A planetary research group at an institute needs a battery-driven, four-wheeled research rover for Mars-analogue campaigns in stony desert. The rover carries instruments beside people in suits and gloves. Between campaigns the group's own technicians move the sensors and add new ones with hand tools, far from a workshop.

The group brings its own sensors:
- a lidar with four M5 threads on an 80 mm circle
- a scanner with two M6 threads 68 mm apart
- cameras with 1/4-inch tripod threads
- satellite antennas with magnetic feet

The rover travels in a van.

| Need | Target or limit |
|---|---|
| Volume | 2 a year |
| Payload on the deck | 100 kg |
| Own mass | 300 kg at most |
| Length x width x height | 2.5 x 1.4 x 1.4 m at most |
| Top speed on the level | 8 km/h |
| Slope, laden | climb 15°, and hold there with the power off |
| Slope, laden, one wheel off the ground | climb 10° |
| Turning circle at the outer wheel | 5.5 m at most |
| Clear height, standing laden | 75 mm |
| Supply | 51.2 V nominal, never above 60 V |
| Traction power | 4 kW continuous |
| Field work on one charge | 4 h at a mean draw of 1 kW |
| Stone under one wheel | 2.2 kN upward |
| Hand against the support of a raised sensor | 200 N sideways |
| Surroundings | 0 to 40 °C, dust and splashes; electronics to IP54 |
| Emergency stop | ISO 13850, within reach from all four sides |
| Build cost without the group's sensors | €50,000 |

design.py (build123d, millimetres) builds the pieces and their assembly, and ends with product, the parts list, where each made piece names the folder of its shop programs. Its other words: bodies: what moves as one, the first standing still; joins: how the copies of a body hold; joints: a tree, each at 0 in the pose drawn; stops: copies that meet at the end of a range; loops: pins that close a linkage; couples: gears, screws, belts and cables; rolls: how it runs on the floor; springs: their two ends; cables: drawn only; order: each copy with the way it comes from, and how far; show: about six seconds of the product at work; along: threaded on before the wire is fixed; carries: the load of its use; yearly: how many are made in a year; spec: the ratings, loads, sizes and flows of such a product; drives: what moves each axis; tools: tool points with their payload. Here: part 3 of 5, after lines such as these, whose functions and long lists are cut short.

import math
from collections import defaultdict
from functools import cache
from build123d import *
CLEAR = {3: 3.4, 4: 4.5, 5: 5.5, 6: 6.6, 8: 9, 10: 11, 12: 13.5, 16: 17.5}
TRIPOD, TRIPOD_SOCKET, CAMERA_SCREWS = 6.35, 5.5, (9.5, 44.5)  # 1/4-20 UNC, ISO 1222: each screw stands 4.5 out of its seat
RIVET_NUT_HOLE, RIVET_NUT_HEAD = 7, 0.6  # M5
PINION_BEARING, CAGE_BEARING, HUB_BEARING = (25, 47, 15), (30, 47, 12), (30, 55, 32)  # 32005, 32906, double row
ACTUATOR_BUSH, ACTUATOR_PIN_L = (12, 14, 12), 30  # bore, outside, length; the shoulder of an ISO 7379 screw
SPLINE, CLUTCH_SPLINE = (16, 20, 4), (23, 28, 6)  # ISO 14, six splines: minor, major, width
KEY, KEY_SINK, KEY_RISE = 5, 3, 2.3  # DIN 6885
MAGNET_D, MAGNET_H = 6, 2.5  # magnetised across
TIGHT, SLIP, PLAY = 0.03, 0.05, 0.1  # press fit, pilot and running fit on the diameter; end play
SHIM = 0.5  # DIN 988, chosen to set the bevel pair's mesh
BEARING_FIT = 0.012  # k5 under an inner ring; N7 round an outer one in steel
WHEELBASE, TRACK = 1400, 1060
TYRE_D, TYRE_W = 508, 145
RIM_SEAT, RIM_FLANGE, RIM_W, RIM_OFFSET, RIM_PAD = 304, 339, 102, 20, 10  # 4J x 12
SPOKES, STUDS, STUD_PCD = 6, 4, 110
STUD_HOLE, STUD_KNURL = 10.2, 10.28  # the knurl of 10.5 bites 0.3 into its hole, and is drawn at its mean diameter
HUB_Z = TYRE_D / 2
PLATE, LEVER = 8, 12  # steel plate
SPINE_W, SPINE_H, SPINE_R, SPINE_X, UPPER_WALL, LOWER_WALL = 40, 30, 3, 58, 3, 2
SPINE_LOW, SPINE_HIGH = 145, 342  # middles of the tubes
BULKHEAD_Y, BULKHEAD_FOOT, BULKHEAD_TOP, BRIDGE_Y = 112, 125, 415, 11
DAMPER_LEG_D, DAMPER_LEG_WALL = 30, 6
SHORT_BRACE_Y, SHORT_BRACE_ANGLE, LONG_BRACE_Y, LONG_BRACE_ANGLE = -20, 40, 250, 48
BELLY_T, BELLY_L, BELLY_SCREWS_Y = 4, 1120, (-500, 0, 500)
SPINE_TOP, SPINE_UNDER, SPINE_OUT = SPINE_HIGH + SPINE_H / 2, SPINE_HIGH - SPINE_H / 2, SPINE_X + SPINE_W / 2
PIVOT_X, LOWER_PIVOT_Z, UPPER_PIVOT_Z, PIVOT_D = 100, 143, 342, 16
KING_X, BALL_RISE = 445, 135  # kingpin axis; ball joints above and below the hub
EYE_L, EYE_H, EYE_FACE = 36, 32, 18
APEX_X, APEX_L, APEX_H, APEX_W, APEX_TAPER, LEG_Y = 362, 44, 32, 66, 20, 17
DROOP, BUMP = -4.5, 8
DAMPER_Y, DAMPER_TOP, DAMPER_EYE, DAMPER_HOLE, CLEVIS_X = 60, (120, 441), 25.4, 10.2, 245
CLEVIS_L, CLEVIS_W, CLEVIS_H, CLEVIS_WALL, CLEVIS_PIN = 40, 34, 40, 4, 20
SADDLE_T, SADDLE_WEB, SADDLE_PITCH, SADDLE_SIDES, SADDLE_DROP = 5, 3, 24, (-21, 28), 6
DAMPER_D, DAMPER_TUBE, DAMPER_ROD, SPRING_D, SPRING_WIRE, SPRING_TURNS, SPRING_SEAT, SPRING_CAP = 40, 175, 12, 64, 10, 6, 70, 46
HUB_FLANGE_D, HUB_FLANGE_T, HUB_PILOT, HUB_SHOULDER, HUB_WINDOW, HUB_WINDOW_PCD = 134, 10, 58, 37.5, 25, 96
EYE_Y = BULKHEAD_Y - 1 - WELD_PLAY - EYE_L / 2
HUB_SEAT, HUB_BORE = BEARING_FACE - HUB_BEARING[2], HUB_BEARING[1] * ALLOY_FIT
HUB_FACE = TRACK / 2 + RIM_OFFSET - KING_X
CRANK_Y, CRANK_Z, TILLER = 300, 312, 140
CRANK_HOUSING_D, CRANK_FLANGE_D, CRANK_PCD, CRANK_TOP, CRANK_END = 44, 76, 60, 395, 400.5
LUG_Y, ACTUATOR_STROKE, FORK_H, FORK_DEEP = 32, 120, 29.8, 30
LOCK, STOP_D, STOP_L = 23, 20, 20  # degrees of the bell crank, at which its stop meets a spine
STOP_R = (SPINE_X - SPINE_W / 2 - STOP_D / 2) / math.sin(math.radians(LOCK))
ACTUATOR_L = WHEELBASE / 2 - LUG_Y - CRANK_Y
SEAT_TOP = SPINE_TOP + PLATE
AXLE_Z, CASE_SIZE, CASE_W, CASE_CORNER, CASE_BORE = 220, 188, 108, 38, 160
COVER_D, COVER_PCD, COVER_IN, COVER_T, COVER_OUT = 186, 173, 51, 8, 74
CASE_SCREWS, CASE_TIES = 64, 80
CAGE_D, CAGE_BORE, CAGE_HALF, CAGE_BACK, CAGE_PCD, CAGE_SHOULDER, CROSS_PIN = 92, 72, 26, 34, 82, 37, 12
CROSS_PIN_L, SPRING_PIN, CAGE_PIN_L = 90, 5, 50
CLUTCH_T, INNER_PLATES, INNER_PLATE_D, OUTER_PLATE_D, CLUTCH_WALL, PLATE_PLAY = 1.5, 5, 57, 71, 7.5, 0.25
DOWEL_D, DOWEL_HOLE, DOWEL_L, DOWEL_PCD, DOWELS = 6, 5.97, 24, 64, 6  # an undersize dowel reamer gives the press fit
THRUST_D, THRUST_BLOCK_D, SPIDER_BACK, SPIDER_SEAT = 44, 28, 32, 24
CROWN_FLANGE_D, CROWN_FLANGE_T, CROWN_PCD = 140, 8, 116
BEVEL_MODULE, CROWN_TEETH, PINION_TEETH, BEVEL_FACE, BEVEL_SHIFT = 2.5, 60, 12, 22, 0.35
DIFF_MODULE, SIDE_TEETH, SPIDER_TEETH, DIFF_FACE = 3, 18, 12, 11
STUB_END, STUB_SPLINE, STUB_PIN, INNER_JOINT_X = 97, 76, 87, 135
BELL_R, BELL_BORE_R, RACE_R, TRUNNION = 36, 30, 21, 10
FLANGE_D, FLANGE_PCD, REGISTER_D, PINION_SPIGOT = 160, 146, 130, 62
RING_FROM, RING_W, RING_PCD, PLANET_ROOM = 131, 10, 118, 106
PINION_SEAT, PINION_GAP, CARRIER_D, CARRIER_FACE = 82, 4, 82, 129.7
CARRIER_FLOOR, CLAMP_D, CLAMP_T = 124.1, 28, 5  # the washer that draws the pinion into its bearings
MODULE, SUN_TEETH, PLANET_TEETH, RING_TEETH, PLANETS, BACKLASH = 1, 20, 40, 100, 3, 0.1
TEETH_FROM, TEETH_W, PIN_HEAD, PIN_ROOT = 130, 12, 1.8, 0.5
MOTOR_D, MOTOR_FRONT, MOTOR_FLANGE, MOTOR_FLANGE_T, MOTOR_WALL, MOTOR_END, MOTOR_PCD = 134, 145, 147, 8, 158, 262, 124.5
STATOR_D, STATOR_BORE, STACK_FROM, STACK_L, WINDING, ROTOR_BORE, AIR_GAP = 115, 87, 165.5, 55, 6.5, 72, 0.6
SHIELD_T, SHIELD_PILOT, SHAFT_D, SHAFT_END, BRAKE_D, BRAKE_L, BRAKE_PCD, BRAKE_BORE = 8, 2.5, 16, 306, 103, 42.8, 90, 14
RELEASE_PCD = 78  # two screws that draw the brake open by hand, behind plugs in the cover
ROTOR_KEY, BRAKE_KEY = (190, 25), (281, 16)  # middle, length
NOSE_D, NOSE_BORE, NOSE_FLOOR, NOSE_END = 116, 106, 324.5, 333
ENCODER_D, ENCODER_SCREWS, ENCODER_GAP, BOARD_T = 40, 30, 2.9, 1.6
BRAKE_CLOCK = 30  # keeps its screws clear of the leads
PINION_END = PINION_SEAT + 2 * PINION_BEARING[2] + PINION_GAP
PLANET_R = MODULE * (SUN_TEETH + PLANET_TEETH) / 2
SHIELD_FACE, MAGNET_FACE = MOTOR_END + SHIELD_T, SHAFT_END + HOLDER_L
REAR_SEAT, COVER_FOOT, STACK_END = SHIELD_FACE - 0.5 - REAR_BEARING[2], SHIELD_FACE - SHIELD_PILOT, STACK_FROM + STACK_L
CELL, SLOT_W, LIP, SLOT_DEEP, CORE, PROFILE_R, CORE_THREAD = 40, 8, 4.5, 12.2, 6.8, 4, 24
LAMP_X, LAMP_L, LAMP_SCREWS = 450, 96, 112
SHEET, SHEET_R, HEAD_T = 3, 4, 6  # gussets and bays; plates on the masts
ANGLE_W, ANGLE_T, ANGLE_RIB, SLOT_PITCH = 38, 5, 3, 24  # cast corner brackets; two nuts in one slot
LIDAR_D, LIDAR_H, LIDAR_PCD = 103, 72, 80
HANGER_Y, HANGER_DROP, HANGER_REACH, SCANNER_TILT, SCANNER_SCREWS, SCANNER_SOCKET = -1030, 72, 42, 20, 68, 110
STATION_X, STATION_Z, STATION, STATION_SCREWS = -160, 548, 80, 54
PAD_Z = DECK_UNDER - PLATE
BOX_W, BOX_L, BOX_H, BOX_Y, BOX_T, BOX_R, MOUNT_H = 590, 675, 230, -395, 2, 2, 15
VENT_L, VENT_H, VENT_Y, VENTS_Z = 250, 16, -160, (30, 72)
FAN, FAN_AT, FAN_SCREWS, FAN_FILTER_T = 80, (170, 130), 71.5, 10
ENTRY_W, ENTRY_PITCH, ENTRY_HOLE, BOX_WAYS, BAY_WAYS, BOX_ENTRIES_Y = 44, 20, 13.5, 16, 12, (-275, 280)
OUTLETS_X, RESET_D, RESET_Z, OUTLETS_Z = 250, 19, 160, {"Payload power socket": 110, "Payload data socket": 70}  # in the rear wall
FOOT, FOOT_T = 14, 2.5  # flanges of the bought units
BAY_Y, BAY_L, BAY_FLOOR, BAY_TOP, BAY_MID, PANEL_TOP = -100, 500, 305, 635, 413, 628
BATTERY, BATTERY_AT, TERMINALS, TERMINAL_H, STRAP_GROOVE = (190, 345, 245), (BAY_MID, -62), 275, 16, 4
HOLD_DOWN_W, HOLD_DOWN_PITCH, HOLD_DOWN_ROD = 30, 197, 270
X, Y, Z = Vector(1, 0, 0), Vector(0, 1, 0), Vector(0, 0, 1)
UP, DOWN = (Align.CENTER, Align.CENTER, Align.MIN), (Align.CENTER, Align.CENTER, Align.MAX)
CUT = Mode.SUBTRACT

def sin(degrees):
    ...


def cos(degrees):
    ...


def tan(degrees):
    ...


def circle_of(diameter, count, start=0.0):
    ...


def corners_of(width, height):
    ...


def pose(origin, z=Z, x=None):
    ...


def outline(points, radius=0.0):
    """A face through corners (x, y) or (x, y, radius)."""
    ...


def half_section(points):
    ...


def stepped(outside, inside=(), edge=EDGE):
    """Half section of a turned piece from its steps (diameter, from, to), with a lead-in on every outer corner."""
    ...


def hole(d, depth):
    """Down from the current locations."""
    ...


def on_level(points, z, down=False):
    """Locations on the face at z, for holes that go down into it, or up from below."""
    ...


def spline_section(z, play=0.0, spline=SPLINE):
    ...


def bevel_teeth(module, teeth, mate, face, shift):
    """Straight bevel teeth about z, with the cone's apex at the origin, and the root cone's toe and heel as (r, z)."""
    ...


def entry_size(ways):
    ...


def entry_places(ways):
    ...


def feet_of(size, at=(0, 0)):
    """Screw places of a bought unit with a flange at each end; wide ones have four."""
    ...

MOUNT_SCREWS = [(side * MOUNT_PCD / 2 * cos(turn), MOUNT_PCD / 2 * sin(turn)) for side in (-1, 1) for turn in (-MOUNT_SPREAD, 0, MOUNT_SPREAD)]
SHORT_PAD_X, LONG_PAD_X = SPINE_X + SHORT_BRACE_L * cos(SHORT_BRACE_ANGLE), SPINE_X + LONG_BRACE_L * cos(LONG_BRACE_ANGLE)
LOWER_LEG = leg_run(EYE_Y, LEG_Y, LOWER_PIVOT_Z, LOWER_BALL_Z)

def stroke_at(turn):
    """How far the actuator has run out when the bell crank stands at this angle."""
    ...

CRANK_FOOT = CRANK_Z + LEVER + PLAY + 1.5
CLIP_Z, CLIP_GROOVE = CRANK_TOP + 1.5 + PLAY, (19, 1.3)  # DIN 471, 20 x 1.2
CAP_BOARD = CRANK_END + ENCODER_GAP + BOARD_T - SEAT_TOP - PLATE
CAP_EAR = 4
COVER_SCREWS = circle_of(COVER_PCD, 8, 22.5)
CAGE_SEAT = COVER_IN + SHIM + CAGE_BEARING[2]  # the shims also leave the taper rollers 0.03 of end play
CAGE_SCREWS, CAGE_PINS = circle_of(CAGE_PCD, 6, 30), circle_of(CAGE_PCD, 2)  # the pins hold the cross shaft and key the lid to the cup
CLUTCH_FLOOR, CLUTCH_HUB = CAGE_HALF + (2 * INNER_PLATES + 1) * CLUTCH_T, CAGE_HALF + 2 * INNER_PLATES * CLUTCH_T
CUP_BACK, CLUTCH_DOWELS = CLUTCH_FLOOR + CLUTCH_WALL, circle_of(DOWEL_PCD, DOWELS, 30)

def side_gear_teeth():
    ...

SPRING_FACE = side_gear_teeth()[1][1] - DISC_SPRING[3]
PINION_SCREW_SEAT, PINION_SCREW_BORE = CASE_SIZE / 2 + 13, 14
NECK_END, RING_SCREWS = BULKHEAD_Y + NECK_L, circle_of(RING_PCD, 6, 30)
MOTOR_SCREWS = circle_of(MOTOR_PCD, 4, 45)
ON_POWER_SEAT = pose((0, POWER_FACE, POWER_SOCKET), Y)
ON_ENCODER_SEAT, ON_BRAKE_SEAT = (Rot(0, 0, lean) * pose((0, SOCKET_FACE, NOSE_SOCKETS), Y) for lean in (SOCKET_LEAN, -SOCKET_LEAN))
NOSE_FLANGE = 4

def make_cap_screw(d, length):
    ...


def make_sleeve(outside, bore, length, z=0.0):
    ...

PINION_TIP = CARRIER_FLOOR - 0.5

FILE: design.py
def make_bevel_pinion():
    teeth, toe, heel = bevel_teeth(BEVEL_MODULE, PINION_TEETH, CROWN_TEETH, BEVEL_FACE, BEVEL_SHIFT)
    seat = (PINION_BEARING[0] + BEARING_FIT) / 2
    with BuildPart() as pinion:
        revolve(half_section([(0, toe[1]), toe, heel, (16, heel[1] + 1), (16, PINION_SEAT - SHIM), (seat, PINION_SEAT - SHIM), (seat, PINION_END - 0.5), (0, PINION_END - 0.5)]), axis=Axis.Z)
        add(teeth)
        extrude(spline_section(PINION_END - 1), amount=PINION_TIP - PINION_END + 1)
        with on_level([(0, 0)], PINION_TIP):
            hole(8, 18)
    return pinion.part


def make_side_gear():  # a special: the gear cutter makes it to this drawing, in one with its splined stub
    teeth, toe, heel = side_gear_teeth()
    with BuildPart() as gear:
        revolve(half_section([(0, toe[1]), toe, heel, (heel[0] - 3, CAGE_HALF), (SPLINE[1] / 2, CAGE_HALF), (SPLINE[1] / 2, STUB_SPLINE), (0, STUB_SPLINE)]), axis=Axis.Z)
        add(teeth)
        extrude(spline_section(CAGE_HALF, spline=CLUTCH_SPLINE), amount=CLUTCH_HUB - CAGE_HALF)
        extrude(spline_section(STUB_SPLINE), amount=STUB_END - STUB_SPLINE)
        with Locations(pose((0, 0, STUB_PIN), X)):
            Cylinder(SPRING_PIN / 2, 2 * SPLINE[1], mode=CUT)
    return gear.part


def make_spider_gear():
    teeth, toe, heel = bevel_teeth(DIFF_MODULE, SPIDER_TEETH, SIDE_TEETH, DIFF_FACE, 0.15)
    with BuildPart() as gear:
        revolve(half_section([(0, toe[1]), toe, heel, (heel[0] - 2, SPIDER_BACK - PLAY), (0, SPIDER_BACK - PLAY)]), axis=Axis.Z)
        add(teeth)
        Cylinder((CROSS_PIN + PLAY) / 2, CAGE_BORE, mode=CUT)
    return gear.part


def make_cross_shaft():
    with BuildPart() as shaft:
        revolve(stepped([(CROSS_PIN - TIGHT, -CROSS_PIN_L / 2, CROSS_PIN_L / 2)]), axis=Axis.Z)
        with Locations(*[pose((0, 0, z), X) for z, _ in CAGE_PINS]):
            Cylinder(SPRING_PIN / 2, CROSS_PIN, mode=CUT)
    return shaft.part


def make_stator():
    with BuildPart() as stator:
        revolve(stepped([(STATOR_D, STACK_FROM, STACK_FROM + STACK_L)], [(STATOR_BORE, STACK_FROM, STACK_FROM + STACK_L)]), axis=Axis.Z)
        with BuildSketch(Plane.XY.offset(STACK_FROM)):
            with PolarLocations(STATOR_BORE / 2 + 6.5, 12):
                Rectangle(8, 14)
        extrude(amount=STACK_L, mode=CUT)
    return stator.part


def make_windings():
    with BuildPart() as windings:
        for z in (STACK_FROM - WINDING, STACK_FROM + STACK_L):
            revolve(stepped([(STATOR_D - 6, z, z + WINDING)], [(STATOR_BORE + 2, z, z + WINDING)], 1.5), axis=Axis.Z)
        with BuildSketch(Plane.XY.offset(STACK_FROM - 3)):
            with PolarLocations(STATOR_BORE / 2 + 6.5, 12):
                Rectangle(7.6, 13.6)
        extrude(amount=STACK_L + 6)
    return windings.part


def make_rotor():
    outside = STATOR_BORE - 2 * AIR_GAP
    with BuildPart() as rotor:
        add(make_sleeve(outside, ROTOR_BORE, STACK_L, STACK_FROM))
        with BuildSketch(Plane.XY.offset(STACK_FROM)):
            with PolarLocations(outside / 2, 10):
                Rectangle(6, 2)  # between the magnets
        extrude(amount=STACK_L, mode=CUT)
    return rotor.part


def make_brake():  # its coil body, with the armature plate and the two release screws
    with BuildPart() as brake:
        revolve(stepped([(BRAKE_D - 1, 7.1, 13.2), (BRAKE_D, 13.2, BRAKE_L)], [(31, 7.1, BRAKE_L - 1.6), (65, BRAKE_L - 1.6, BRAKE_L)]), axis=Axis.Z)
        with Locations(*circle_of(BRAKE_PCD, 3, BRAKE_CLOCK)):
            Cylinder(4.5, 8, align=UP)
            Cylinder(2.65, BRAKE_L, align=UP, mode=CUT)
        with on_level(circle_of(RELEASE_PCD, 2), BRAKE_L):
            add(make_cap_screw(5, 20))
    return brake.part


def make_brake_disc():
    with BuildPart() as disc:
        revolve(stepped([(BRAKE_PCD - 11, 0.05, 7.05), (30, 7.05, 20)], [(BRAKE_BORE, 0.05, 20)], 0), axis=Axis.Z)
        Box(BRAKE_BORE / 2 + KEY_RISE, KEY, 21, align=(Align.MIN, Align.CENTER, Align.MIN), mode=CUT)
    return disc.part


# ======== Bought: half-shafts, dampers, wheels and actuators

def joint_bell(neck, length):
    """The bell of a constant-velocity joint, about its centre; its mouth opens to -z."""
    with BuildPart() as bell:
        Sphere(BELL_R)
        split(bisect_by=Plane.XY.offset(-8))
        Cylinder(neck / 2, length, align=UP)
        Sphere(BELL_BORE_R, mode=CUT)
        Cylinder((TRUNNION + PLAY) / 2, 2 * BELL_BORE_R + 6, rotation=(90, 0, 0), mode=CUT)
    return bell.part


def make_outer_bell():
    with BuildPart() as bell:
        add(joint_bell(HUB_SHOULDER, HUB_SEAT))
        extrude(spline_section(HUB_SEAT), amount=HUB_FACE - HUB_SEAT - 2)
        revolve(stepped([(14, HUB_FACE - 3, HUB_FACE + 18)]), axis=Axis.Z)
    return bell.part


def make_inner_bell():
    mouth = INNER_JOINT_X - STUB_SPLINE
    with BuildPart() as bell:
        add(joint_bell(34, mouth))
        extrude(spline_section(INNER_JOINT_X - STUB_END - 1, SLIP), amount=mouth, mode=CUT)
        with Locations(pose((0, 0, INNER_JOINT_X - STUB_PIN), X)):
            Cylinder(SPRING_PIN / 2, 40, mode=CUT)
    return bell.part


def make_joint_cage():
    with BuildPart() as cage:
        Sphere(BELL_BORE_R - PLAY)
        Box(3 * BELL_R, 3 * BELL_R, 14, mode=Mode.INTERSECT)
        Cylinder(TRUNNION / 2, 2 * BELL_BORE_R + 5.8, rotation=(90, 0, 0))
        Sphere(RACE_R, mode=CUT)
        Cylinder((TRUNNION + PLAY) / 2, 2 * RACE_R + 12, rotation=(0, 90, 0), mode=CUT)
    return cage.part


def joint_race(length):
    """The inner race on its bar, which runs to +z."""
    with BuildPart() as race:
        Sphere(RACE_R - PLAY)
        Box(3 * BELL_R, 3 * BELL_R, 22, mode=Mode.INTERSECT)
        Cylinder(TRUNNION / 2, 2 * RACE_R + 11.8, rotation=(0, 90, 0))
        revolve(stepped([(19, 0, 40), (22, 40, length)]), axis=Axis.Z)
    return race.part


def make_outer_shaft():
    with BuildPart() as shaft:
        add(joint_race(140))
        extrude(spline_section(140), amount=65)
    return shaft.part


def make_inner_shaft():
    with BuildPart() as shaft:
        add(joint_race(86))
        revolve(stepped([(30, 85, 152)], edge=2), axis=Axis.Z)
        extrude(spline_section(90, PLAY), amount=70, mode=CUT)
    return shaft.part


def make_boot():
    crests = [(38, 22), (30, 28), (35, 35), (25, 41), (30, 48), (20, 54), (24, 61), (15, 67), (14, 70)]
    with BuildPart() as boot:
        revolve(half_section([(BELL_R + 0.5, 0), (BELL_R + 3, 0), (BELL_R + 3, 14), *crests, (14, 80), (11, 80), (11, 69), *[(r - 2.5, z) for r, z in crests[-2:0:-1]], (35, 21), (BELL_R + 0.5, 13)]), axis=Axis.Z)
    return boot.part


LEG_SLOPE = math.degrees(math.atan2(-LOWER_LEG.Z, LOWER_LEG.X))
CLEVIS_UP = Vector(sin(LEG_SLOPE), 0, cos(LEG_SLOPE))
CLEVIS_AT = Vector(CLEVIS_X, DAMPER_Y, LOWER_PIVOT_Z - (CLEVIS_X - PIVOT_X - EYE_FACE) * tan(LEG_SLOPE)) + CLEVIS_UP * (DAMPER_LEG_D / 2 + SADDLE_WEB)
DAMPER_FOOT, DAMPER_HEAD = CLEVIS_AT + CLEVIS_UP * CLEVIS_PIN, Vector(DAMPER_TOP[0], DAMPER_Y, DAMPER_TOP[1])


def damper_length(lift):
    """Between its eyes, with the lower arm so many degrees up."""
    pivot = Vector(PIVOT_X, 0, LOWER_PIVOT_Z)
    return (DAMPER_HEAD - pivot - (DAMPER_FOOT - pivot).rotate(Axis.Y, -lift)).length


DAMPER_L = damper_length(0)


def damper_eye(z):
    with Locations(pose((0, 0, z), Y)):
        Cylinder(14, DAMPER_EYE - 4)
        Cylinder(9, DAMPER_EYE)
        Cylinder(5.05, DAMPER_EYE, mode=CUT)


def make_damper_body():  # from the lower eye up
    with BuildPart() as body:
        revolve(stepped([(20, 9, 28), (DAMPER_D, 28, SPRING_SEAT - 8), (SPRING_D + 4, SPRING_SEAT - 8, SPRING_SEAT), (DAMPER_D, SPRING_SEAT, DAMPER_TUBE)],
                        [(0, 9, 40), (32, 40, DAMPER_TUBE - 15), (DAMPER_ROD + PLAY, DAMPER_TUBE - 15, DAMPER_TUBE)]), axis=Axis.Z)
        damper_eye(0)
    return body.part


def make_damper_rod():  # with its piston and spring cap; the bump rubber is drawn as it is when squeezed flat at the end of the stroke
    piston, bump, cap = DAMPER_TUBE - 15 - (damper_length(DROOP) - DAMPER_L), DAMPER_TUBE + DAMPER_L - damper_length(BUMP), DAMPER_L - SPRING_CAP
    with BuildPart() as rod:
        revolve(stepped([(32 - PLAY, piston - 14, piston), (DAMPER_ROD, piston, bump), (32, bump, cap - 6), (44, cap - 6, cap), (SPRING_D + 2, cap, cap + 6), (20, cap + 6, DAMPER_L - 9)]), axis=Axis.Z)
        damper_eye(DAMPER_L)
    return rod.part


def make_damper_spring():
    length, radius = DAMPER_L - SPRING_CAP - SPRING_SEAT, (SPRING_D - SPRING_WIRE) / 2
    with BuildPart() as spring:
        with BuildLine():
            coil = Helix((length - SPRING_WIRE) / SPRING_TURNS, length - SPRING_WIRE, radius, center=(0, 0, SPRING_SEAT + SPRING_WIRE / 2))
        with BuildSketch(Plane(coil @ 0, z_dir=coil % 0)):
            Circle(SPRING_WIRE / 2)
        sweep(is_frenet=True)
    return spring.part


def make_tyre():
    r, w, seat, bead = TYRE_D / 2, TYRE_W / 2, RIM_SEAT / 2, RIM_W / 2
    wall = [(seat, bead), (RIM_FLANGE / 2 + 1, bead), (seat + 36, w, 25), (r - 24, w, 40), (r, w - 14, 20)]
    lining = [(r - 11, w - 20, 18), (r - 28, w - 6, 30), (seat + 38, w - 6, 25), (seat + 18, bead - 11), (seat, bead - 11)]
    flipped = lambda points: [(a, -b, *rest) for a, b, *rest in points[::-1]]
    with BuildPart() as tyre:
        revolve(half_section([*wall, *flipped(wall), *flipped(lining), *lining]), axis=Axis.Z)
        for z in (-30, -10, 10, 30):
            revolve(stepped([(TYRE_D + 2, z - 3, z + 3)], [(TYRE_D - 12, z - 3, z + 3)], 0), axis=Axis.Z, mode=CUT)
        with PolarLocations(r + 2, 44, 360 / 88):
            with Locations((0, 0, w - 14), (0, 0, 14 - w)):
                Box(16, 4, 40, mode=CUT)  # shoulder blocks
    return tyre.part


CAP_SEAT = 52.2


def make_rim():  # z points outward from the tyre's middle
    seat, flange, bead, pad = RIM_SEAT / 2, RIM_FLANGE / 2, RIM_W / 2, RIM_OFFSET
    with BuildPart() as rim:
        revolve(half_section([(flange, -bead), (flange, -bead - 9, 3), (seat - 5, -bead - 7, 4), (seat - 5, -2, 10), (seat - 17, 10, 10), (seat - 17, 38, 6), (HUB_FLANGE_D / 2 + 18, 36, 20), (HUB_FLANGE_D / 2 + 3, pad),
                              (HUB_PILOT / 2 + 0.05, pad), (HUB_PILOT / 2 + 0.05, 52), (HUB_FLANGE_D / 2 + 30, 58, 200), (seat - 7, 54, 6), (seat - 3, bead + 8, 4), (flange, bead + 10, 3), (flange, bead), (seat, bead),
                              (seat, 32, 4), (seat - 12, 28, 4), (seat - 12, 12, 6), (seat, 0, 6), (seat, -bead)]), axis=Axis.Z)
        add(make_sleeve(HUB_PILOT + 2, 0, 3.5, CAP_SEAT - 8.5), mode=CUT)  # groove for the cap
        window = outline([(76, -12, 10), (122, -48, 10), (136, 0, 90), (122, 48, 10), (76, 12, 10)])
        for turn in range(SPOKES):
            extrude(Pos(0, 0, pad - 2) * Rot(0, 0, turn * 360 / SPOKES) * window, amount=bead, mode=CUT)
        with on_level(circle_of(STUD_PCD, STUDS), bead + 15):
            hole(28, bead + 15 - pad - RIM_PAD)
            hole(CLEAR[10], bead + 15)
    return rim.part


def make_hub_cap():
    r = HUB_PILOT / 2
    with BuildPart() as cap:
        revolve(stepped([(HUB_PILOT - 0.2, -8, 0), (HUB_PILOT + 4, 0, 4)], [(HUB_PILOT - 3.4, -8, 1), (0, 1, 4)]), axis=Axis.Z)
        revolve(half_section([(r - 0.5, -7.5), (r - 0.1, -7.5), (r + 0.5, -5.7), (r - 0.1, -5.1), (r - 0.5, -5.1)]), axis=Axis.Z)  # snap bead
    return cap.part


def make_wheel_stud():
    with BuildPart() as stud:
        revolve(stepped([(16, -4, 0), (STUD_KNURL, 0, HUB_FLANGE_T - 1), (10, HUB_FLANGE_T - 1, 34)], edge=0.4), axis=Axis.Z)
    return stud.part


def fork(z, way):
    """The slotted eye of the actuator, with its pin along x; way points to its open end."""
    with Locations(pose((0, 0, z + way * 14), Z * way)):
        Box(FORK_H, FORK_H, FORK_DEEP + 20, align=DOWN)
    with Locations((0, 0, z)):
        Box(LEVER + 0.4, 2 * FORK_H, 2 * FORK_DEEP, mode=CUT)
        Cylinder((ACTUATOR_BUSH[0] + SLIP) / 2, FORK_H, rotation=(0, 90, 0), mode=CUT)


def make_actuator():  # from its rear pin; the motor hangs at -x
    tube = ACTUATOR_L - ACTUATOR_STROKE / 2 - FORK_DEEP - 10
    with BuildPart() as housing:
        fork(0, -1)
        with BuildSketch(Plane.XY.offset(31)):
            with Locations((-26, 0)):
                SlotCenterToCenter(52, 60)
        extrude(amount=48)
        revolve(stepped([(44, 79, tube)], [(25 + PLAY, 79, tube)], 2), axis=Axis.Z)
        with Locations((-54, 0, 79)):
            Cylinder(27, 115, align=UP)
    return housing.part


def make_actuator_rod():
    with BuildPart() as rod:
        revolve(stepped([(25, 80 + ACTUATOR_STROKE / 2, ACTUATOR_L - FORK_DEEP - 4)]), axis=Axis.Z)
        fork(ACTUATOR_L, 1)
    return rod.part


# ======== Bought: deck fittings, sensors and electrics

def make_end_cap():
    with BuildPart() as cap:
        with BuildSketch():
            RectangleRounded(CELL - 0.2, CELL - 0.2, PROFILE_R)
        extrude(amount=4)
        chamfer(cap.edges().group_by(Axis.Z)[-1], 1)
        Cylinder(CORE / 2 - 0.3, 10, align=DOWN)
        with Locations(*[(0, 0, -z) for z in (4, 6, 8)]):
            Cone(CORE / 2 - 0.3, CORE / 2 + 0.15, 1.6, align=DOWN)  # barbs
    return cap.part


def make_angle_bracket():  # the corner that it braces is the y axis
    with BuildPart() as bracket:
        extrude(half_section([(0, 0), (CELL, 0), (CELL, ANGLE_T), (ANGLE_T, CELL), (0, CELL)]), amount=ANGLE_W / 2, both=True)
        with Locations((ANGLE_T, 0, ANGLE_T)):
            Box(CELL, ANGLE_W - 2 * ANGLE_RIB, CELL, align=(Align.MIN, Align.CENTER, Align.MIN), mode=CUT)
        with Locations(pose((CELL / 2, 0, ANGLE_T)), pose((ANGLE_T, 0, CELL / 2), X)):
            hole(CLEAR[6], ANGLE_T)
    return bracket.part

def make_lamp():
    with BuildPart() as lamp:
        with BuildSketch():
            SlotOverall(LAMP_L, 18)
        extrude(amount=9)
        fillet(lamp.edges().group_by(Axis.Z)[-1], 3)
        with BuildSketch():
            SlotCenterToCenter(LAMP_SCREWS, 16)
            with Locations(*circle_of(LAMP_SCREWS, 2)):
                Circle(CLEAR[6] / 2, mode=CUT)
        extrude(amount=SHEET)
    return lamp.part


def make_rubber_mount():
    with BuildPart() as mount:
        revolve(stepped([(6, -10, 0), (25, 0, MOUNT_H)]), axis=Axis.Z)
        with on_level([(0, 0)], MOUNT_H):
            hole(6, 8)
    return mount.part


def make_lidar_body():
    with BuildPart() as body:
        revolve(stepped([(LIDAR_D, 0, 20), (LIDAR_D - 14, 20, LIDAR_H - 14), (LIDAR_D, LIDAR_H - 14, LIDAR_H)], edge=3), axis=Axis.Z)
        with on_level(circle_of(LIDAR_PCD, 4), 0, down=True):
            hole(5, 10)
    return body.part


def make_lidar_window():
    return make_sleeve(LIDAR_D - 2, LIDAR_D - 14, LIDAR_H - 34, 20)


def make_scanner_body():  # hangs from z = 0
    with BuildPart() as body:
        revolve(half_section([(0, 0), (56, 0, 10), (78, 14, 10), (78, 48, 3), (0, 48)]), axis=Axis.Z)
        with on_level(circle_of(SCANNER_SCREWS, 2), 0, down=True):
            hole(6, 14)
    return body.part


def make_scanner_window():
    with BuildPart() as window:
        revolve(half_section([(0, 48), (68, 48), (58, 92, 12), (0, 92)]), axis=Axis.Z)
    return window.part


def make_stereo_camera():  # looks along -y
    with BuildPart() as camera:
        with BuildSketch(Plane.XZ):
            with Locations((0, 15)):
                SlotOverall(175, 30)
        extrude(amount=16.5, both=True)
        with Locations(*[pose((x, -16.5, 15), -Y) for x in (-60, 60)]):
            hole(20, 2)
        with on_level([(0, 0)], 0, down=True):
            hole(TRIPOD, TRIPOD_SOCKET)
    return camera.part


def make_camera():  # looks along -y
    with BuildPart() as camera:
        Box(44, 48, 44, align=UP)
        fillet(camera.edges().filter_by(Axis.Y), 5)
        with Locations(pose((0, -24, 26), -Y)):
            Cylinder(17, 18, align=UP)
        with Locations(pose((0, -42, 26), -Y)):
            Cylinder(24, 24, align=UP)
        with Locations(pose((0, -66, 26), -Y)):
            hole(42, 6)
        with on_level([(0, 0)], 0, down=True):
            hole(TRIPOD, TRIPOD_SOCKET)
    return camera.part


def make_satellite_antenna():
    with BuildPart() as antenna:
        revolve(half_section([(0, 0), (24, 0), (24, 12, 5), (12, 18, 20), (0, 18)]), axis=Axis.Z)
    return antenna.part


def make_radio_antenna():
    with BuildPart() as antenna:
        with BuildSketch():
            RectangleRounded(76, 56, 14)
        extrude(amount=13)
        fillet(antenna.edges().group_by(Axis.Z)[-1], 5)
    return antenna.part


def make_stop_station():
    with BuildPart() as station:
        with BuildSketch():
            RectangleRounded(STATION, STATION, 6)
        extrude(amount=53)
        fillet(station.edges().group_by(Axis.Z)[-1], 3)
        with Locations((0, 0, 27)):
            Box(STATION + 2, STATION + 2, 0.8, mode=CUT)  # the lid's seam
            Box(STATION - 3, STATION - 3, 0.8)
        with on_level([(x, -STATION / 4) for x, _ in circle_of(STATION_SCREWS, 2)], 0, down=True):
            hole(4, 9)
    return station.part


def mushroom():
    return half_section([(0, 0), (14.75, 0), (14.75, 11), (9, 11), (9, 18), (20, 18), (20, 33, 9), (0, 33)])


def make_station_head():
    with BuildPart() as head:
        revolve(mushroom(), axis=Axis.Z)
    return head.part


def make_stop_button():
    with BuildPart() as button:
        revolve(mushroom(), axis=Axis.Z)
        Cylinder(11, 16, align=DOWN)
    return button.part


def make_reset_button():
    with BuildPart() as button:
        revolve(stepped([(RESET_D, -20, 0), (RESET_D + 3, 0, 2), (RESET_D - 5, 2, 2.5)]), axis=Axis.Z)
    return button.part


def make_isolator_knob():
    with BuildPart() as knob:
        revolve(stepped([(22, -15, 0), (56, 0, 7), (40, 7, 14)], edge=1), axis=Axis.Z)
        with BuildSketch(Plane.XY.offset(14)):
            SlotOverall(52, 13, rotation=90)
        extrude(amount=16)
    return knob.part


def make_switch_block(size):  # screws on behind the panel
    with BuildPart() as block:
        Box(*size, align=UP)
        fillet(block.edges().filter_by(Axis.Z), 4)
        Cylinder(11, 15, align=UP, mode=CUT)
    return block.part


def make_flanged_unit(size, fins=0):
    length, width, high = size
    with BuildPart() as unit:
        Box(*size, align=UP)
        fillet(unit.edges().filter_by(Axis.Z), 4)
        Box(length + 2 * FOOT, width - 8, FOOT_T, align=UP)
        with on_level(feet_of(size), FOOT_T):
            hole(CLEAR[4], FOOT_T)
        if fins:
            with Locations((0, 0, high)):
                with GridLocations((length - 20) / fins, 0, fins, 1):
                    Box(length / fins / 2, width, high / 6, align=DOWN, mode=CUT)
    return unit.part


def make_battery():
    with BuildPart() as battery:
        Box(*BATTERY, align=UP)
        fillet(battery.edges().filter_by(Axis.Z), 10)
        with Locations(*[(-BATTERY[0] / 4, side * TERMINALS / 2, BATTERY[2]) for side in (-1, 1)]):
            Cylinder(11, TERMINAL_H, align=UP)  # M8 terminals under their caps
        with Locations((0, 0, BATTERY[2])):
            Box(BATTERY[0], HOLD_DOWN_W + 0.4, STRAP_GROOVE, align=DOWN, mode=CUT)
    return battery.part


def make_fan():
    with BuildPart() as fan:
        with BuildSketch():
            RectangleRounded(FAN, FAN, 4)
            Circle(FAN / 2 - 2, mode=CUT)
            Circle(16)
            with PolarLocations(FAN / 3, 7):
                Rectangle(26, 9)
            with Locations(*corners_of(FAN_SCREWS, FAN_SCREWS)):
                Circle(2, mode=CUT)
        extrude(amount=25)
    return fan.part


def make_fan_filter():  # the louvres fall toward -y
    with BuildPart() as cover:
        with BuildSketch():
            RectangleRounded(FAN + 4, FAN + 4, 5)
            with Locations(*corners_of(FAN_SCREWS, FAN_SCREWS)):
                Circle(CLEAR[4] / 2, mode=CUT)
        extrude(amount=FAN_FILTER_T)
        with BuildSketch():
            with Locations((0, 3)):
                with GridLocations(0, 9, 1, 7):
                    Rectangle(58, 6)
        extrude(amount=FAN_FILTER_T + 4, dir=(0, -0.6, 0.8), mode=CUT)
    return cover.part


def make_grommet():  # for a hole of 6 and a lead of 4
    with BuildPart() as grommet:
        revolve(stepped([(6, -2.2, 0), (8.5, 0, 1.5)], [(4, -2.2, 1.5)], 0), axis=Axis.Z)
    return grommet.part


def make_filter_mat():
    with BuildPart() as mat:
        Box(VENT_L + 24, VENTS_Z[1] - VENTS_Z[0] + VENT_H + 24, 6, align=UP)
    return mat.part


def make_cable_entry(wall, ways):  # the membranes that close the holes, round a lead or without one, are left out
    length, width = entry_size(ways)
    with BuildPart() as entry:
        with BuildSketch():
            RectangleRounded(length + 12, width + 12, 12)
        extrude(amount=3)
        with BuildSketch():
            RectangleRounded(length, width, 8)
        extrude(amount=-wall)
        with BuildSketch(Plane.XY.offset(-wall)):
            RectangleRounded(length + 1.4, width + 1.4, 8.7)
        extrude(amount=-2)
        chamfer(entry.edges().group_by(Axis.Z)[0], 1.4)  # the lip that snaps behind the wall
        with on_level(entry_places(ways), 3):
            hole(ENTRY_HOLE, wall + 5)
    return entry.part


# ======== Where each copy sits, what it moves with, and the order of assembly
# In the running gear the cap screws are class 12.9, and every screw without a lock nut is set with thread-locker.

FRAME = "frame"
places, bodies = defaultdict(list), {FRAME: []}
joins, joints, loops, couples, stops, springs, drives, wheels, profiles, nut_seats = ([] for _ in range(10))


def listed(vector):
    return [round(v, 6) for v in Vector(vector)]


class Site:
    """A part of the rover with coordinates of its own; side = -1 mirrors them across its middle."""

    def __init__(self, name="", home=Location(), side=1):
        self.name, self.home, self.side = name, home, side

    def way(self, vector):
        x, y, z = Vector(vector)
        return Vector(self.side * x, y, z).rotate(Axis.Z, Plane(self.home).x_dir.get_signed_angle(X, -Z))

    def point(self, *point):
        return self.home.position + self.way(Vector(*point))

    def pose(self, origin, z=Z, x=None):
        own = Plane(pose(origin, z, x))
        return pose(self.point(origin), self.way(own.z_dir), self.way(own.x_dir))

    def body(self, name):
        return f"{self.name} {name}"

    def joint(self, name, kind, on, moves, at, axis, **more):
        joints.append({"name": self.body(name), "type": kind, "on": on, "moves": moves, "at": listed(self.point(at)), "axis": listed(self.way(axis)), **more})
        return self.body(name)

    def loop(self, first, second, at, axis, **more):
        loops.append({"between": [first, second], "at": listed(self.point(at)), "axis": listed(self.way(axis)), **more})


def copy(piece, place, body=FRAME):
    places[piece].append(place)
    name = f"{piece}-{len(places[piece])}"
    bodies.setdefault(body, []).append(name)
    return name


def join(kind, first, *others):
    joins.extend([first, other, kind] for other in others)


def axis_of(place):
    return Plane(place).z_dir


def spots(place, points, z=0.0, down=False):
    return [place * pose((x, y, z), -Z if down else Z) for x, y in points]


class Bench:
    """Steps of assembly: of the whole rover, or of a group that is built aside."""

    def __init__(self, name=""):
        self.name, self.steps = name, []

    def step(self, names, way=None, travel=80, path=None):
        how = {"path": [listed(move) for move in path]} if path else {"from": listed(way), "travel": travel} if self.steps else {}
        self.steps.append({"put": list(names), **(how if self.steps else {})})

    def put(self, piece, place, body=FRAME, way=None, travel=80, path=None, join_to=(), by="weld"):
        name = copy(piece, place, body)
        self.step([name], axis_of(place) if way is None else way, travel, path)
        join(by, name, *join_to)
        return name

    def put_all(self, piece, spots, body=FRAME, way=None, travel=40, path=None):
        names = [copy(piece, place, body) for place in spots]
        self.step(names, axis_of(spots[0]) if way is None else way, travel, path)
        return names

    def screws(self, piece, spots, body=FRAME, clear=10, path=None):
        return self.put_all(piece, spots, body, travel=float(piece.rpartition("x")[2]) + clear, path=path)

    def washer_screws(self, d, length, spots):
        return self.put_all(f"Washer screw M{d}x{length}", spots, travel=length + 10)

    def clinch_nuts(self, d, sheet, spots):
        """Each spot lies on the face that the nut's body stands on."""
        join("press", sheet, *self.put_all(f"Clinch nut M{d}", spots, travel=10))

    def profile(self, piece, place, length, cells=1, **how):
        """A length of slotted profile, which comes with the nuts that its slots need."""
        name = self.put(piece, place, **how)
        profiles.append((self.steps, self.steps[-1], place, length, cells))
        return name

    def bearing(self, size, place, turning, fixed, way, shaft=None, housing=None):
        inner, outer = copy(f"{size} bearing inner ring", place, turning), copy(f"{size} bearing outer ring", place, fixed)
        self.step([inner, outer], way, 70)
        for ring, seat in ((inner, shaft), (outer, housing)):
            join("press", ring, *[seat] * bool(seat))
        return inner, outer

    def add(self, group, way=None, travel=150, path=None):
        self.steps.append({"group": group.name, "steps": group.steps})
        self.step([f"@{group.name}"], way, travel, path)


def load_slots():
    """Each nut is pushed in from the nearer end of its profile, the innermost first. Its seat lies on the face, with x along the slot."""
    for steps, step, place, length, cells in profiles:
        seats = [(seat, (place.inverse() * seat * Pos(0, 0, -LIP)).position) for seat in nut_seats]
        own = [(at.Z, seat) for seat, at in seats if abs(at.X) < cells * CELL / 2 and abs(at.Y) < CELL / 2 and 0 < at.Z < length]
        if own:
            group = Bench(f"{step['put'][0]} with nuts")
            group.step(step["put"])
            for z, seat in sorted(own, key=lambda nut: abs(nut[0] - length / 2)):
                group.put("Slot nut", seat * Pos(0, 0, -LIP), way=axis_of(place) * (1 if z > length / 2 else -1), travel=round(min(z, length - z)) + CELL)
            steps.insert(steps.index(step), {"group": group.name, "steps": group.steps})
            step["put"] = [f"@{group.name}"]


WORLD = Site()
AXLES = [Site("front", Pos(0, -WHEELBASE / 2)), Site("rear", Pos(0, WHEELBASE / 2) * Rot(0, 0, 180))]
CORNERS = {axle.name: [Site(f"{axle.name} {hand}", axle.home, side) for side, hand in zip((1, -1), hands)] for axle, hands in zip(AXLES, (("left", "right"), ("right", "left")))}
BAYS = [Site("left bay", Pos(0, BAY_Y)), Site("right bay", Pos(0, BAY_Y) * Rot(0, 0, 180))]
AT_RIDE_HEIGHT = {corner.body("damper"): 0 for pair in CORNERS.values() for corner in pair}


def upright(site, y):
    """A chassis plate whose face toward the rover's middle is at y."""
    return site.pose((0, y, 0), -Y, X)


def weld_chassis(bench):
    """MIG welded in a jig; tapped and coated afterwards."""
    centre = bench.put("Centre bulkhead", upright(WORLD, PLATE / 2))
    lower = [bench.put("Lower spine", pose((side * SPINE_X, 0, SPINE_LOW), -Y, X), way=-Z, join_to=[centre]) for side in (1, -1)]
    upper = [bench.put("Upper spine", pose((side * SPINE_X, 0, SPINE_HIGH), -Y, X), way=Z, join_to=[centre]) for side in (1, -1)]
    for axle in AXLES:
        bench.put("Inner bulkhead", upright(axle, BULKHEAD_Y + PLATE), way=-Z + axle.way(-Y), join_to=lower + upper)
        bench.put("Nose bulkhead", upright(axle, -BULKHEAD_Y), join_to=upper)
        bench.put("Pivot bridge", upright(axle, BRIDGE_Y + PLATE), way=Z, join_to=upper)
        for y in (DAMPER_Y - CLEVIS_W / 2 + CLEVIS_WALL, DAMPER_Y + CLEVIS_W / 2 - CLEVIS_WALL + PLATE):
            bench.put("Damper tower", upright(axle, y), way=Z, travel=100, join_to=upper)
        bench.put("Crank seat", axle.pose((0, CRANK_Y, SPINE_TOP)), join_to=upper)
        bench.put("Actuator lug", axle.pose((TILLER, WHEELBASE / 2, CRANK_Z), Z, -X), way=axle.way(-Y), join_to=[centre])
        bench.put("Lug rib", axle.pose((0, WHEELBASE / 2, SPINE_UNDER), -Z, X), join_to=[centre, upper[AXLES.index(axle)]])
        for corner in CORNERS[axle.name]:
            side = corner.way(X).X < 0
            for piece, spine, y, z, angle, x in (("Short brace", upper, SHORT_BRACE_Y, SPINE_TOP, SHORT_BRACE_ANGLE, SHORT_PAD_X), ("Long brace", lower, LONG_BRACE_Y, SPINE_LOW + SPINE_H / 2, LONG_BRACE_ANGLE, LONG_PAD_X)):
                brace = bench.put(piece, corner.pose((SPINE_X, y, z), (cos(angle), 0, sin(angle)), Z), join_to=[spine[side]])
                bench.put("Deck pad", corner.pose((x, y, PAD_Z)), join_to=[brace])


def fit_belly_plate(rover):
    under = pose((0, 0, SPINE_LOW - SPINE_H / 2), -Z)
    rows = [[(x, y) for y in BELLY_SCREWS_Y] for x in (SPINE_X, -SPINE_X)]
    for k, row in enumerate(rows, 1):
        join("stake", f"Lower spine-{k}", *rover.put_all("Rivet nut", spots(under, row)))
    rover.put("Belly plate", under * Pos(0, 0, RIVET_NUT_HEAD))
    rover.screws("Sunk screw M5x16", spots(under, rows[0] + rows[1], RIVET_NUT_HEAD + BELLY_T))


def build_differential(axle, on_axle):
    bench, cage = Bench(axle.body("differential")), axle.body("cage")
    left, right = CORNERS[axle.name]
    side_gear = lambda corner: bench.put("Side gear", corner.pose((0, 0, AXLE_Z), X, Z), corner.body("side gear"), axle.way(X), 150)
    disc_spring = lambda corner: bench.put("Disc spring", corner.pose((SPRING_FACE, 0, AXLE_Z), X), cage, axle.way(X))
    cup = bench.put("Differential cup", on_axle, cage)
    join("press", cup, *bench.put_all("Clutch dowel", spots(on_axle, CLUTCH_DOWELS, DOWEL_L - CUP_BACK, down=True), cage))
    for k in range(2 * INNER_PLATES + 1):
        piece, body, across = ("Inner plate", right.body("side gear"), Z) if k % 2 else ("Outer plate", cage, -Y)
        bench.put(piece, axle.pose((k * CLUTCH_T - CLUTCH_FLOOR, 0, AXLE_Z), X, across), body)
    far = side_gear(right)
    disc_spring(right)
    for way in (-1, 1):
        bench.put("Spider seat", axle.pose((0, 0, AXLE_Z), X, Z * way), cage)
    spiders = [bench.put("Spider gear", axle.pose((0, 0, AXLE_Z), Y * way, X), axle.body(f"spider {k}"), axle.way(X)) for k, way in ((1, -1), (2, 1))]
    bench.put("Thrust block", on_axle, cage)
    bench.put("Cross shaft", axle.pose((0, 0, AXLE_Z), Y), cage, travel=100)
    disc_spring(left)
    near = side_gear(left)
    bench.put("Thrust washer", on_axle * Pos(0, 0, CAGE_HALF), cage, travel=100)
    lid = bench.put("Differential lid", on_axle, cage, travel=100)
    bench.screws("Cap screw M6x25", spots(on_axle, CAGE_SCREWS, CAGE_BACK + CROWN_FLANGE_T), cage)
    join("press", cup, *bench.put_all("Cage pin", spots(on_axle, CAGE_PINS, CAGE_BACK + CROWN_FLANGE_T - 1 - CAGE_PIN_L), cage, travel=70))
    crown = bench.put("Crown wheel", on_axle, cage, axle.way(-X), 140)
    bench.screws("Cap screw M8x16", spots(on_axle, circle_of(CROWN_PCD, 6), CAGE_BACK + CROWN_FLANGE_T), cage)
    for corner, journal in ((left, lid), (right, cup)):
        bench.put("Cage shim", corner.pose((COVER_IN, 0, AXLE_Z), X), cage)
        bench.put("Cage bearing cone", corner.pose((CAGE_SEAT, 0, AXLE_Z), -X), cage, corner.way(X), join_to=[journal], by="press")

    middle = (0, 0, AXLE_Z)
    axle.joint("axle", "hinge", FRAME, cage, middle, X)
    gears = [corner.joint("side gear", "hinge", cage, corner.body("side gear"), middle, X * corner.side) for corner in (left, right)]
    for k, way in ((1, -1), (2, 1)):
        spider = axle.joint(f"spider {k}", "hinge", cage, axle.body(f"spider {k}"), middle, Y * way)
        couples.append({"follows": spider, "drive": gears[0], "ratio": -SIDE_TEETH / SPIDER_TEETH, "between": [spiders[k - 1], near]})
    couples.append({"follows": gears[1], "drive": axle.body("spider 1"), "ratio": SPIDER_TEETH / SIDE_TEETH, "between": [far, spiders[0]]})
    return bench, crown


def build_pinion(axle, on_motor):
    bench, body = Bench(axle.body("pinion set")), axle.body("pinion")
    housing, nose = bench.put("Pinion housing", on_motor), axle.way(-Y)
    head, tail = on_motor * pose((0, 0, PINION_SEAT + PINION_BEARING[2]), -Z), on_motor * Pos(0, 0, PINION_END - PINION_BEARING[2])  # back to back
    for seat in (head, tail):
        bench.put("Pinion bearing cup", seat, join_to=[housing], by="press")
    shaft = Bench(axle.body("pinion shaft"))
    pinion = shaft.put("Bevel pinion", on_motor, body)
    shaft.put("Pinion shim", on_motor * Pos(0, 0, PINION_SEAT - SHIM), body)
    shaft.put("Pinion bearing cone", head, body, nose, join_to=[pinion], by="press")
    shaft.put("Bearing spacer", on_motor * Pos(0, 0, PINION_SEAT + PINION_BEARING[2]), body)
    bench.add(shaft, -nose, 90)
    bench.put("Pinion bearing cone", tail, body, join_to=[pinion], by="press")
    return bench, pinion


def build_planets(axle, on_motor):
    bench, body, planets = Bench(axle.body("planet set")), axle.body("pinion"), []
    carrier = bench.put("Planet carrier", on_motor, body)
    bench.put("Clamp washer", on_motor * Pos(0, 0, CARRIER_FLOOR), body)
    for k, (x, y) in enumerate(circle_of(2 * PLANET_R, PLANETS), 1):
        turn = (k - 1) * 360 / PLANETS * (1 + SUN_TEETH / PLANET_TEETH) + 180 / PLANET_TEETH
        seat, own, geared = on_motor * Pos(x, y, TEETH_FROM) * Rot(0, 0, turn), axle.body(f"planet {k}"), Bench(axle.body(f"planet {k} set"))
        planets.append(geared.put("Planet", seat, own))
        geared.put("Needle bearing", seat, own, join_to=planets[-1:], by="press")
        bench.add(geared, axis_of(seat), 30)
        bench.put("Planet pin", on_motor * Pos(x, y), body, travel=40, join_to=[carrier], by="press")
        axle.joint(f"planet {k}", "hinge", body, own, (x, -TEETH_FROM, AXLE_Z + y), -Y)
    return bench, planets


def build_motor(axle, on_motor):
    bench, body, nose = Bench(axle.body("motor")), axle.body("rotor"), axle.way(-Y)
    at = lambda z: on_motor * Pos(0, 0, z)
    in_keyway = lambda key, d: on_motor * pose((d / 2 - KEY_SINK, 0, key[0]), X, Z)
    housing = bench.put("Motor housing", on_motor)
    ring, _ = bench.bearing("Motor", at(MOTOR_FRONT), body, FRAME, -nose, housing=housing)
    shaft = bench.put("Motor shaft", on_motor, body, -nose, 170, join_to=[ring], by="press")
    bench.put("Key 5x25", in_keyway(ROTOR_KEY, SHAFT_D), body, path=[axle.way(X) * 10, nose * 130])
    hub = bench.put("Rotor hub", on_motor, body, travel=160)
    rotor = bench.put("Rotor", on_motor, body, travel=150, join_to=[hub], by="glue")
    stator = copy("Stator", on_motor)
    bench.step([stator, copy("Windings", on_motor)], nose, 160)
    join("glue", stator, housing)
    bench.put("Rotor spacer", on_motor, body, travel=110)
    shield = bench.put("End shield", on_motor)
    bench.bearing("Shield", at(REAR_SEAT), body, FRAME, nose, shaft, shield)
    bench.put("Key 5x16", in_keyway(BRAKE_KEY, BRAKE_BORE), body)
    bench.step([copy("Brake", at(SHIELD_FACE)), copy("Brake disc", at(SHIELD_FACE), body)], nose, 60)
    bench.screws("Cap screw M5x50", spots(on_motor, circle_of(BRAKE_PCD, 3, BRAKE_CLOCK), SHIELD_FACE + BRAKE_L))
    holder = bench.put("Magnet holder", at(SHAFT_END), body, join_to=[shaft], by="glue")
    bench.put("Encoder magnet", at(MAGNET_FACE - MAGNET_H), body, join_to=[holder], by="glue")

    cover, screws, board = Bench(axle.body("motor cover")), circle_of(ENCODER_SCREWS, 2), MAGNET_FACE + ENCODER_GAP
    cover.put("Brake cover", on_motor)
    cover.put_all("Board spacer", spots(on_motor, screws, NOSE_FLOOR, down=True), travel=70)
    cover.put("Motor encoder board", on_motor * pose((0, 0, board + BOARD_T), -Z, -X))
    cover.put_all("Cap screw M3x12", spots(on_motor, screws, board, down=True), travel=70)
    cover.put("Encoder socket", on_motor * ON_ENCODER_SEAT)
    cover.put("Brake socket", on_motor * ON_BRAKE_SEAT)
    cover.put_all("Release plug", spots(on_motor, circle_of(RELEASE_PCD, 2), NOSE_END))
    bench.add(cover, nose, 70)
    bench.screws("Cap screw M4x20", spots(on_motor, MOTOR_SCREWS, COVER_FOOT + NOSE_FLANGE))
    bench.put("Power socket", on_motor * ON_POWER_SEAT)
    return bench, shaft, stator, rotor


def fit_drive(rover, axle):
    on_axle, on_motor, nose = axle.pose((0, 0, AXLE_Z), X, -Y), axle.pose((0, 0, AXLE_Z), -Y, X), axle.way(-Y)
    unit = Bench(axle.body("gear case"))
    unit.put("Gear case", on_axle)
    differential, crown = build_differential(axle, on_axle)
    unit.add(differential, axle.way(X), 170)
    for corner in CORNERS[axle.name]:
        on_side, seated = corner.pose((0, 0, AXLE_Z), X, -Y), Bench(corner.body("side cover"))
        cover = seated.put("Side cover", on_side)
        seated.put("Cage bearing cup", on_side * pose((0, 0, CAGE_SEAT), -Z), join_to=[cover], by="press")  # on the bench, with the cover on an anvil
        unit.add(seated, corner.way(X), 80)
        unit.screws("Cap screw M6x20", spots(on_side, COVER_SCREWS, CASE_W / 2 + COVER_T))
        unit.put("Shaft seal", on_side * pose((0, 0, COVER_OUT), -Z), way=corner.way(X), join_to=[cover], by="press")
    pinion_set, pinion = build_pinion(axle, on_motor)
    unit.add(pinion_set, nose, 80)
    unit.screws("Cap screw M8x25", spots(on_motor, corners_of(CASE_SCREWS, CASE_SCREWS), PINION_SCREW_SEAT))
    unit.put("Breather", axle.pose((0, 0, AXLE_Z + CASE_SIZE / 2)))
    planet_set, planets = build_planets(axle, on_motor)
    unit.add(planet_set, nose, 60)
    unit.screws("Sunk screw M8x20", [on_motor * Pos(0, 0, CARRIER_FLOOR + CLAMP_T)], axle.body("pinion"))
    ring = unit.put("Ring gear", on_motor)
    unit.screws("Button screw M5x20", spots(on_motor, RING_SCREWS, RING_FROM + RING_W))
    motor, sun, stator, rotor = build_motor(axle, on_motor)
    unit.add(motor, nose, 60)
    unit.screws("Cap screw M6x20", spots(on_motor, circle_of(FLANGE_PCD, 6), MOTOR_FLANGE + MOTOR_FLANGE_T))

    rover.add(unit, -Z, 300)  # closed, greased and run on the bench
    rover.screws("Cap screw M6x20", spots(on_motor, MOUNT_SCREWS, BULKHEAD_Y + PLATE))
    for z, way in ((AXLE_Z + CASE_TIES / 2, X), (AXLE_Z - CASE_TIES / 2, -Z)):
        rover.put("Case spacer", axle.pose((0, CASE_SIZE / 2, z), Y), way=way, travel=140)
    rover.screws("Cap screw M10x40", [axle.pose((0, BULKHEAD_Y + PLATE, AXLE_Z + side * CASE_TIES / 2), Y) for side in (-1, 1)])

    shaft = axle.joint("pinion", "hinge", FRAME, axle.body("pinion"), (0, -PINION_END, AXLE_Z), -Y)
    spin = axle.joint("rotor", "hinge", FRAME, axle.body("rotor"), (0, -STACK_FROM, AXLE_Z), -Y)
    couples.append({"follows": shaft, "drive": axle.body("axle"), "ratio": -CROWN_TEETH / PINION_TEETH, "between": [pinion, crown]})
    couples.extend({"follows": axle.body(f"planet {k}"), "drive": shaft, "ratio": -RING_TEETH / PLANET_TEETH, "between": [planet, ring], "planet": True} for k, planet in enumerate(planets, 1))
    couples.append({"follows": spin, "drive": shaft, "ratio": 1 + RING_TEETH / SUN_TEETH, "between": [sun, planets[0]], "planet": True})
    drives.append({"joint": axle.body("axle"), "by": [stator, rotor], "rated": 243, "peak": 410, "speed": 600, "brake": True})


def fit_steering(rover, axle):
    crank, housing, rod = axle.body("bell crank"), axle.body("actuator"), axle.body("actuator rod")
    on_shaft, flange = axle.pose((0, CRANK_Y, 0)), SEAT_TOP + PLATE
    lever = Bench(axle.body("crank set"))
    plate = lever.put("Bell crank", on_shaft * Pos(0, 0, CRANK_Z), crank)
    shaft = lever.put("Crank shaft", on_shaft, crank, -Z, 110, join_to=[plate], by="press")
    lever.put("Actuator bush", on_shaft * Pos(TILLER, 0, CRANK_Z), crank, join_to=[plate], by="press")
    stop = lever.put("Steering stop", on_shaft * Pos(0, -STOP_R, CRANK_Z + LEVER), crank)
    lever.screws("Cap screw M10x30", [on_shaft * Pos(0, -STOP_R, CRANK_Z + LEVER + STOP_L)], crank)
    bushed = Bench(axle.body("crank bearing"))
    seat = bushed.put("Crank housing", on_shaft)
    for z, way in ((CRANK_TOP, Z), (CRANK_FOOT, -Z)):
        bushed.put("Crank bush", axle.pose((0, CRANK_Y, z), way), join_to=[seat], by="press")
    rover.add(bushed, Z, 80)
    rover.screws("Cap screw M6x16", spots(on_shaft, circle_of(CRANK_PCD, 4, 45), flange))
    rover.add(lever, path=[Z * -92, axle.way(Y) * 135, axle.way(X) * 700])
    rover.put("Circlip", on_shaft * Pos(0, 0, CLIP_Z + 0.05), crank)
    rover.put("Encoder magnet", on_shaft * Pos(0, 0, CRANK_END - MAGNET_H), crank, join_to=[shaft], by="glue")
    sensor, on_flange = Bench(axle.body("angle sensor")), on_shaft * Pos(0, 0, flange)
    cap = sensor.put("Sensor cap", on_flange)
    sensor.put("Grommet", on_flange * pose((0, CRANK_HOUSING_D / 2 + 2.5, CAP_BOARD - 3), Y), join_to=[cap], by="press")  # its inner lip is left out
    sensor.put("Encoder board", on_flange * pose((0, 0, CAP_BOARD), -Z, -X))
    sensor.put_all("Tapping screw", spots(on_flange, circle_of(ENCODER_SCREWS, 2), CAP_BOARD - BOARD_T, down=True), travel=50)
    rover.add(sensor, Z, 60)
    rover.screws("Cap screw M4x10", spots(on_flange, circle_of(CRANK_PCD, 2), CAP_EAR))

    height, tail = CRANK_Z + LEVER / 2, WHEELBASE / 2 - LUG_Y
    along = axle.pose((TILLER, tail, height), -Y, Z)
    rover.put("Actuator bush", axle.pose((TILLER, tail, CRANK_Z)), join_to=[f"Actuator lug-{AXLES.index(axle) + 1}"], by="press")
    pair = [copy("Actuator", along, housing), copy("Actuator rod", along, rod)]
    rover.step(pair, axle.way(X), 500)
    for y, body in ((tail, housing), (CRANK_Y, rod)):
        rover.put("Actuator pin", axle.pose((TILLER, y, height + FORK_H / 2)), body, travel=60)
        rover.put("Lock nut M10", axle.pose((TILLER, y, height + FORK_H / 2 - ACTUATOR_PIN_L), -Z), body, travel=30)
    ends = [round(stroke_at(turn), 2) for turn in (LOCK, -LOCK)]
    steering = axle.joint("steering", "slide", housing, rod, (TILLER, CRANK_Y, height), -Y, range=ends, after=AT_RIDE_HEIGHT)
    axle.joint("actuator swing", "hinge", FRAME, housing, (TILLER, tail, height), Z, range=[-3, 3])
    axle.joint("bell crank", "hinge", FRAME, crank, (0, CRANK_Y, height), Z, range=[-LOCK - 1, LOCK + 1])
    axle.loop(rod, crank, (TILLER, CRANK_Y, height), Z)
    stops.extend({"joint": steering, "at": end, "between": [stop, f"Upper spine-{1 if axle.way(-X * end).X > 0 else 2}"]} for end in ends)
    drives.append({"joint": steering, "by": pair, "rated": 2000, "peak": 2600, "speed": 65, "brake": True})


def rod_end(bench, corner, d, centre, way, body, ball_body, travel=50):
    """Screwed in along its stud; way points from the stud to the ball, whose bore stands upright."""
    eye = pose(corner.point(centre), corner.way(way), corner.way(way).cross(Z))
    bench.step([copy(f"Rod end M{d}", eye, body), copy(f"Rod end ball M{d}", corner.pose(centre, Y), ball_body)], corner.way(way), travel)


def weld_clevis(bench, corner, body, leg):
    eye, run = Vector(PIVOT_X + EYE_FACE, EYE_Y, LOWER_PIVOT_Z), LOWER_LEG.normalized()
    middle, up, across = eye + run * (CLEVIS_AT - eye).dot(run), corner.way(CLEVIS_UP), corner.way(CLEVIS_UP.cross(run))
    saddles = [bench.put("Clevis saddle", pose(corner.point(middle + run * (side * SADDLE_PITCH / 2)), across.cross(up), across), body, up, join_to=[leg]) for side in (-1, 1)]
    bench.put("Damper clevis", pose(corner.point(CLEVIS_AT), up.cross(Y) * -1, Y), body, Z, join_to=saddles)


def fit_wishbone(rover, corner, name, pivot_z, ball_z, legs, pin, shoulder, length):
    bench, body, knuckle, ball = Bench(corner.body(f"{name} set")), corner.body(name), corner.body("knuckle"), (KING_X, 0, ball_z)
    lower, eyes = pivot_z == LOWER_PIVOT_Z, []
    apex = bench.put("Ball housing", corner.pose(ball), body) if lower else bench.put("Arm apex", corner.pose((APEX_X, 0, ball_z)), body)
    for piece, y, run in legs:
        leg = bench.put(piece, corner.pose((PIVOT_X + EYE_FACE, y, pivot_z), run, X), body, corner.way(-X), join_to=[apex])
        eyes.append(bench.put("Arm eye", corner.pose((PIVOT_X, y, pivot_z), Y, X), body, corner.way(-X), join_to=[leg]))
    if lower:
        weld_clevis(bench, corner, body, leg)
        ring = copy("Ball joint ring", corner.pose(ball), body)
        bench.step([ring, copy("Ball joint ball", corner.pose(ball, Y), knuckle)], -Z, 50)
        join("press", ring, apex)
    else:
        bench.put("Jam nut M16", corner.pose((APEX_X + APEX_L, 0, ball_z), X, Y), body)
        rod_end(bench, corner, 16, ball, X, body, knuckle)
    for eye, (_, y, _) in zip(eyes, legs):
        for way in (-1, 1):
            bench.put("Pivot bush", corner.pose((PIVOT_X, y + way * EYE_L / 2, pivot_z), Y * way), body, travel=22, join_to=[eye], by="press")
    rover.add(bench, corner.way(X), 450)
    rover.put(pin, corner.pose((PIVOT_X, shoulder, pivot_z), -Y), travel=260)
    for y, way in ((shoulder - length, -Y), (shoulder + PLATE, Y)):  # the first holds the pin while the second draws its shoulder tight
        rover.put("Flange bolt M8x20", corner.pose((PIVOT_X, y, pivot_z), way), path=[corner.way(way) * 30, corner.way(X) * 600])
    return body


def fit_half_shaft(rover, corner):
    outer, inner = Vector(KING_X, 0, HUB_Z), Vector(INNER_JOINT_X, 0, AXLE_Z)
    run, wheel, gear = (outer - inner).normalized(), corner.body("wheel"), corner.body("side gear")
    across = run.cross(Y)
    cage, shaft, sleeve, inner_cage = (corner.body(name) for name in ("outer cage", "half-shaft", "shaft sleeve", "inner cage"))
    at_outer, at_inner = corner.pose(outer, -run, across), corner.pose(inner, run, across)
    rover.step([copy("Outer bell", corner.pose(outer, X, Z), wheel), copy("Joint cage", at_outer, cage), copy("Outer shaft", at_outer, shaft), copy("Boot", at_outer, shaft),
                copy("Inner shaft", at_inner, sleeve), copy("Boot", at_inner, sleeve), copy("Joint cage", at_inner, inner_cage), bell := copy("Inner bell", corner.pose(inner, -X, Z), gear)], corner.way(X), 450)
    rover.put("Spring pin", corner.pose((STUB_PIN, 0, AXLE_Z - 16)), gear, -Z, 120, join_to=[bell], by="press")
    corner.joint("outer joint", "hinge", wheel, cage, outer, Y, range=[-42, 42])
    corner.joint("outer joint across", "hinge", cage, shaft, outer, across, range=[-36, 36])
    corner.joint("plunge", "slide", shaft, sleeve, inner, run, range=[-12, 12])
    corner.joint("inner joint", "hinge", sleeve, inner_cage, inner, across, range=[-20, 20])
    for y in (-BELL_BORE_R, BELL_BORE_R):
        corner.loop(inner_cage, gear, inner + Y * y, Y)


def fit_damper(rover, axle, corner, arm):
    body, rod, up = corner.body("damper"), corner.body("damper rod"), (DAMPER_HEAD - DAMPER_FOOT).normalized()
    place = corner.pose(DAMPER_FOOT, up, X)
    names = [copy("Damper body", place, body), copy("Damper rod", place, rod), copy("Damper spring", place, body)]
    rover.step(names, path=[corner.way(Y.cross(up)) * 60, corner.way(Y) * 15, corner.way(X) * 600])
    for eye, half, screw, carrier in ((DAMPER_FOOT, CLEVIS_W / 2, "Cap screw M10x50", arm), (DAMPER_HEAD, CLEVIS_W / 2 - CLEVIS_WALL + PLATE, "Cap screw M10x55", FRAME)):
        rover.screws(screw, [corner.pose(eye + Y * half, Y)], carrier)
        rover.put("Lock nut M10", corner.pose(eye - Y * half, -Y), carrier, travel=30)
    corner.joint("damper swing", "hinge", arm, body, DAMPER_FOOT, Y, range=[-12, 12])
    ends = [round(damper_length(lift) - DAMPER_L, 2) for lift in (BUMP, DROOP)]
    stroke = corner.joint("damper", "slide", body, rod, DAMPER_HEAD, up, range=ends, holds_by="load", after={axle.body("steering"): 0})
    corner.loop(rod, FRAME, DAMPER_HEAD, Y)
    stops.extend({"joint": stroke, "at": end, "between": names[1::-1]} for end in ends)
    springs.append({"copy": names[2], "from": [body, listed(corner.point(DAMPER_FOOT + up * SPRING_SEAT))], "to": [rod, listed(corner.point(DAMPER_HEAD - up * SPRING_CAP))]})
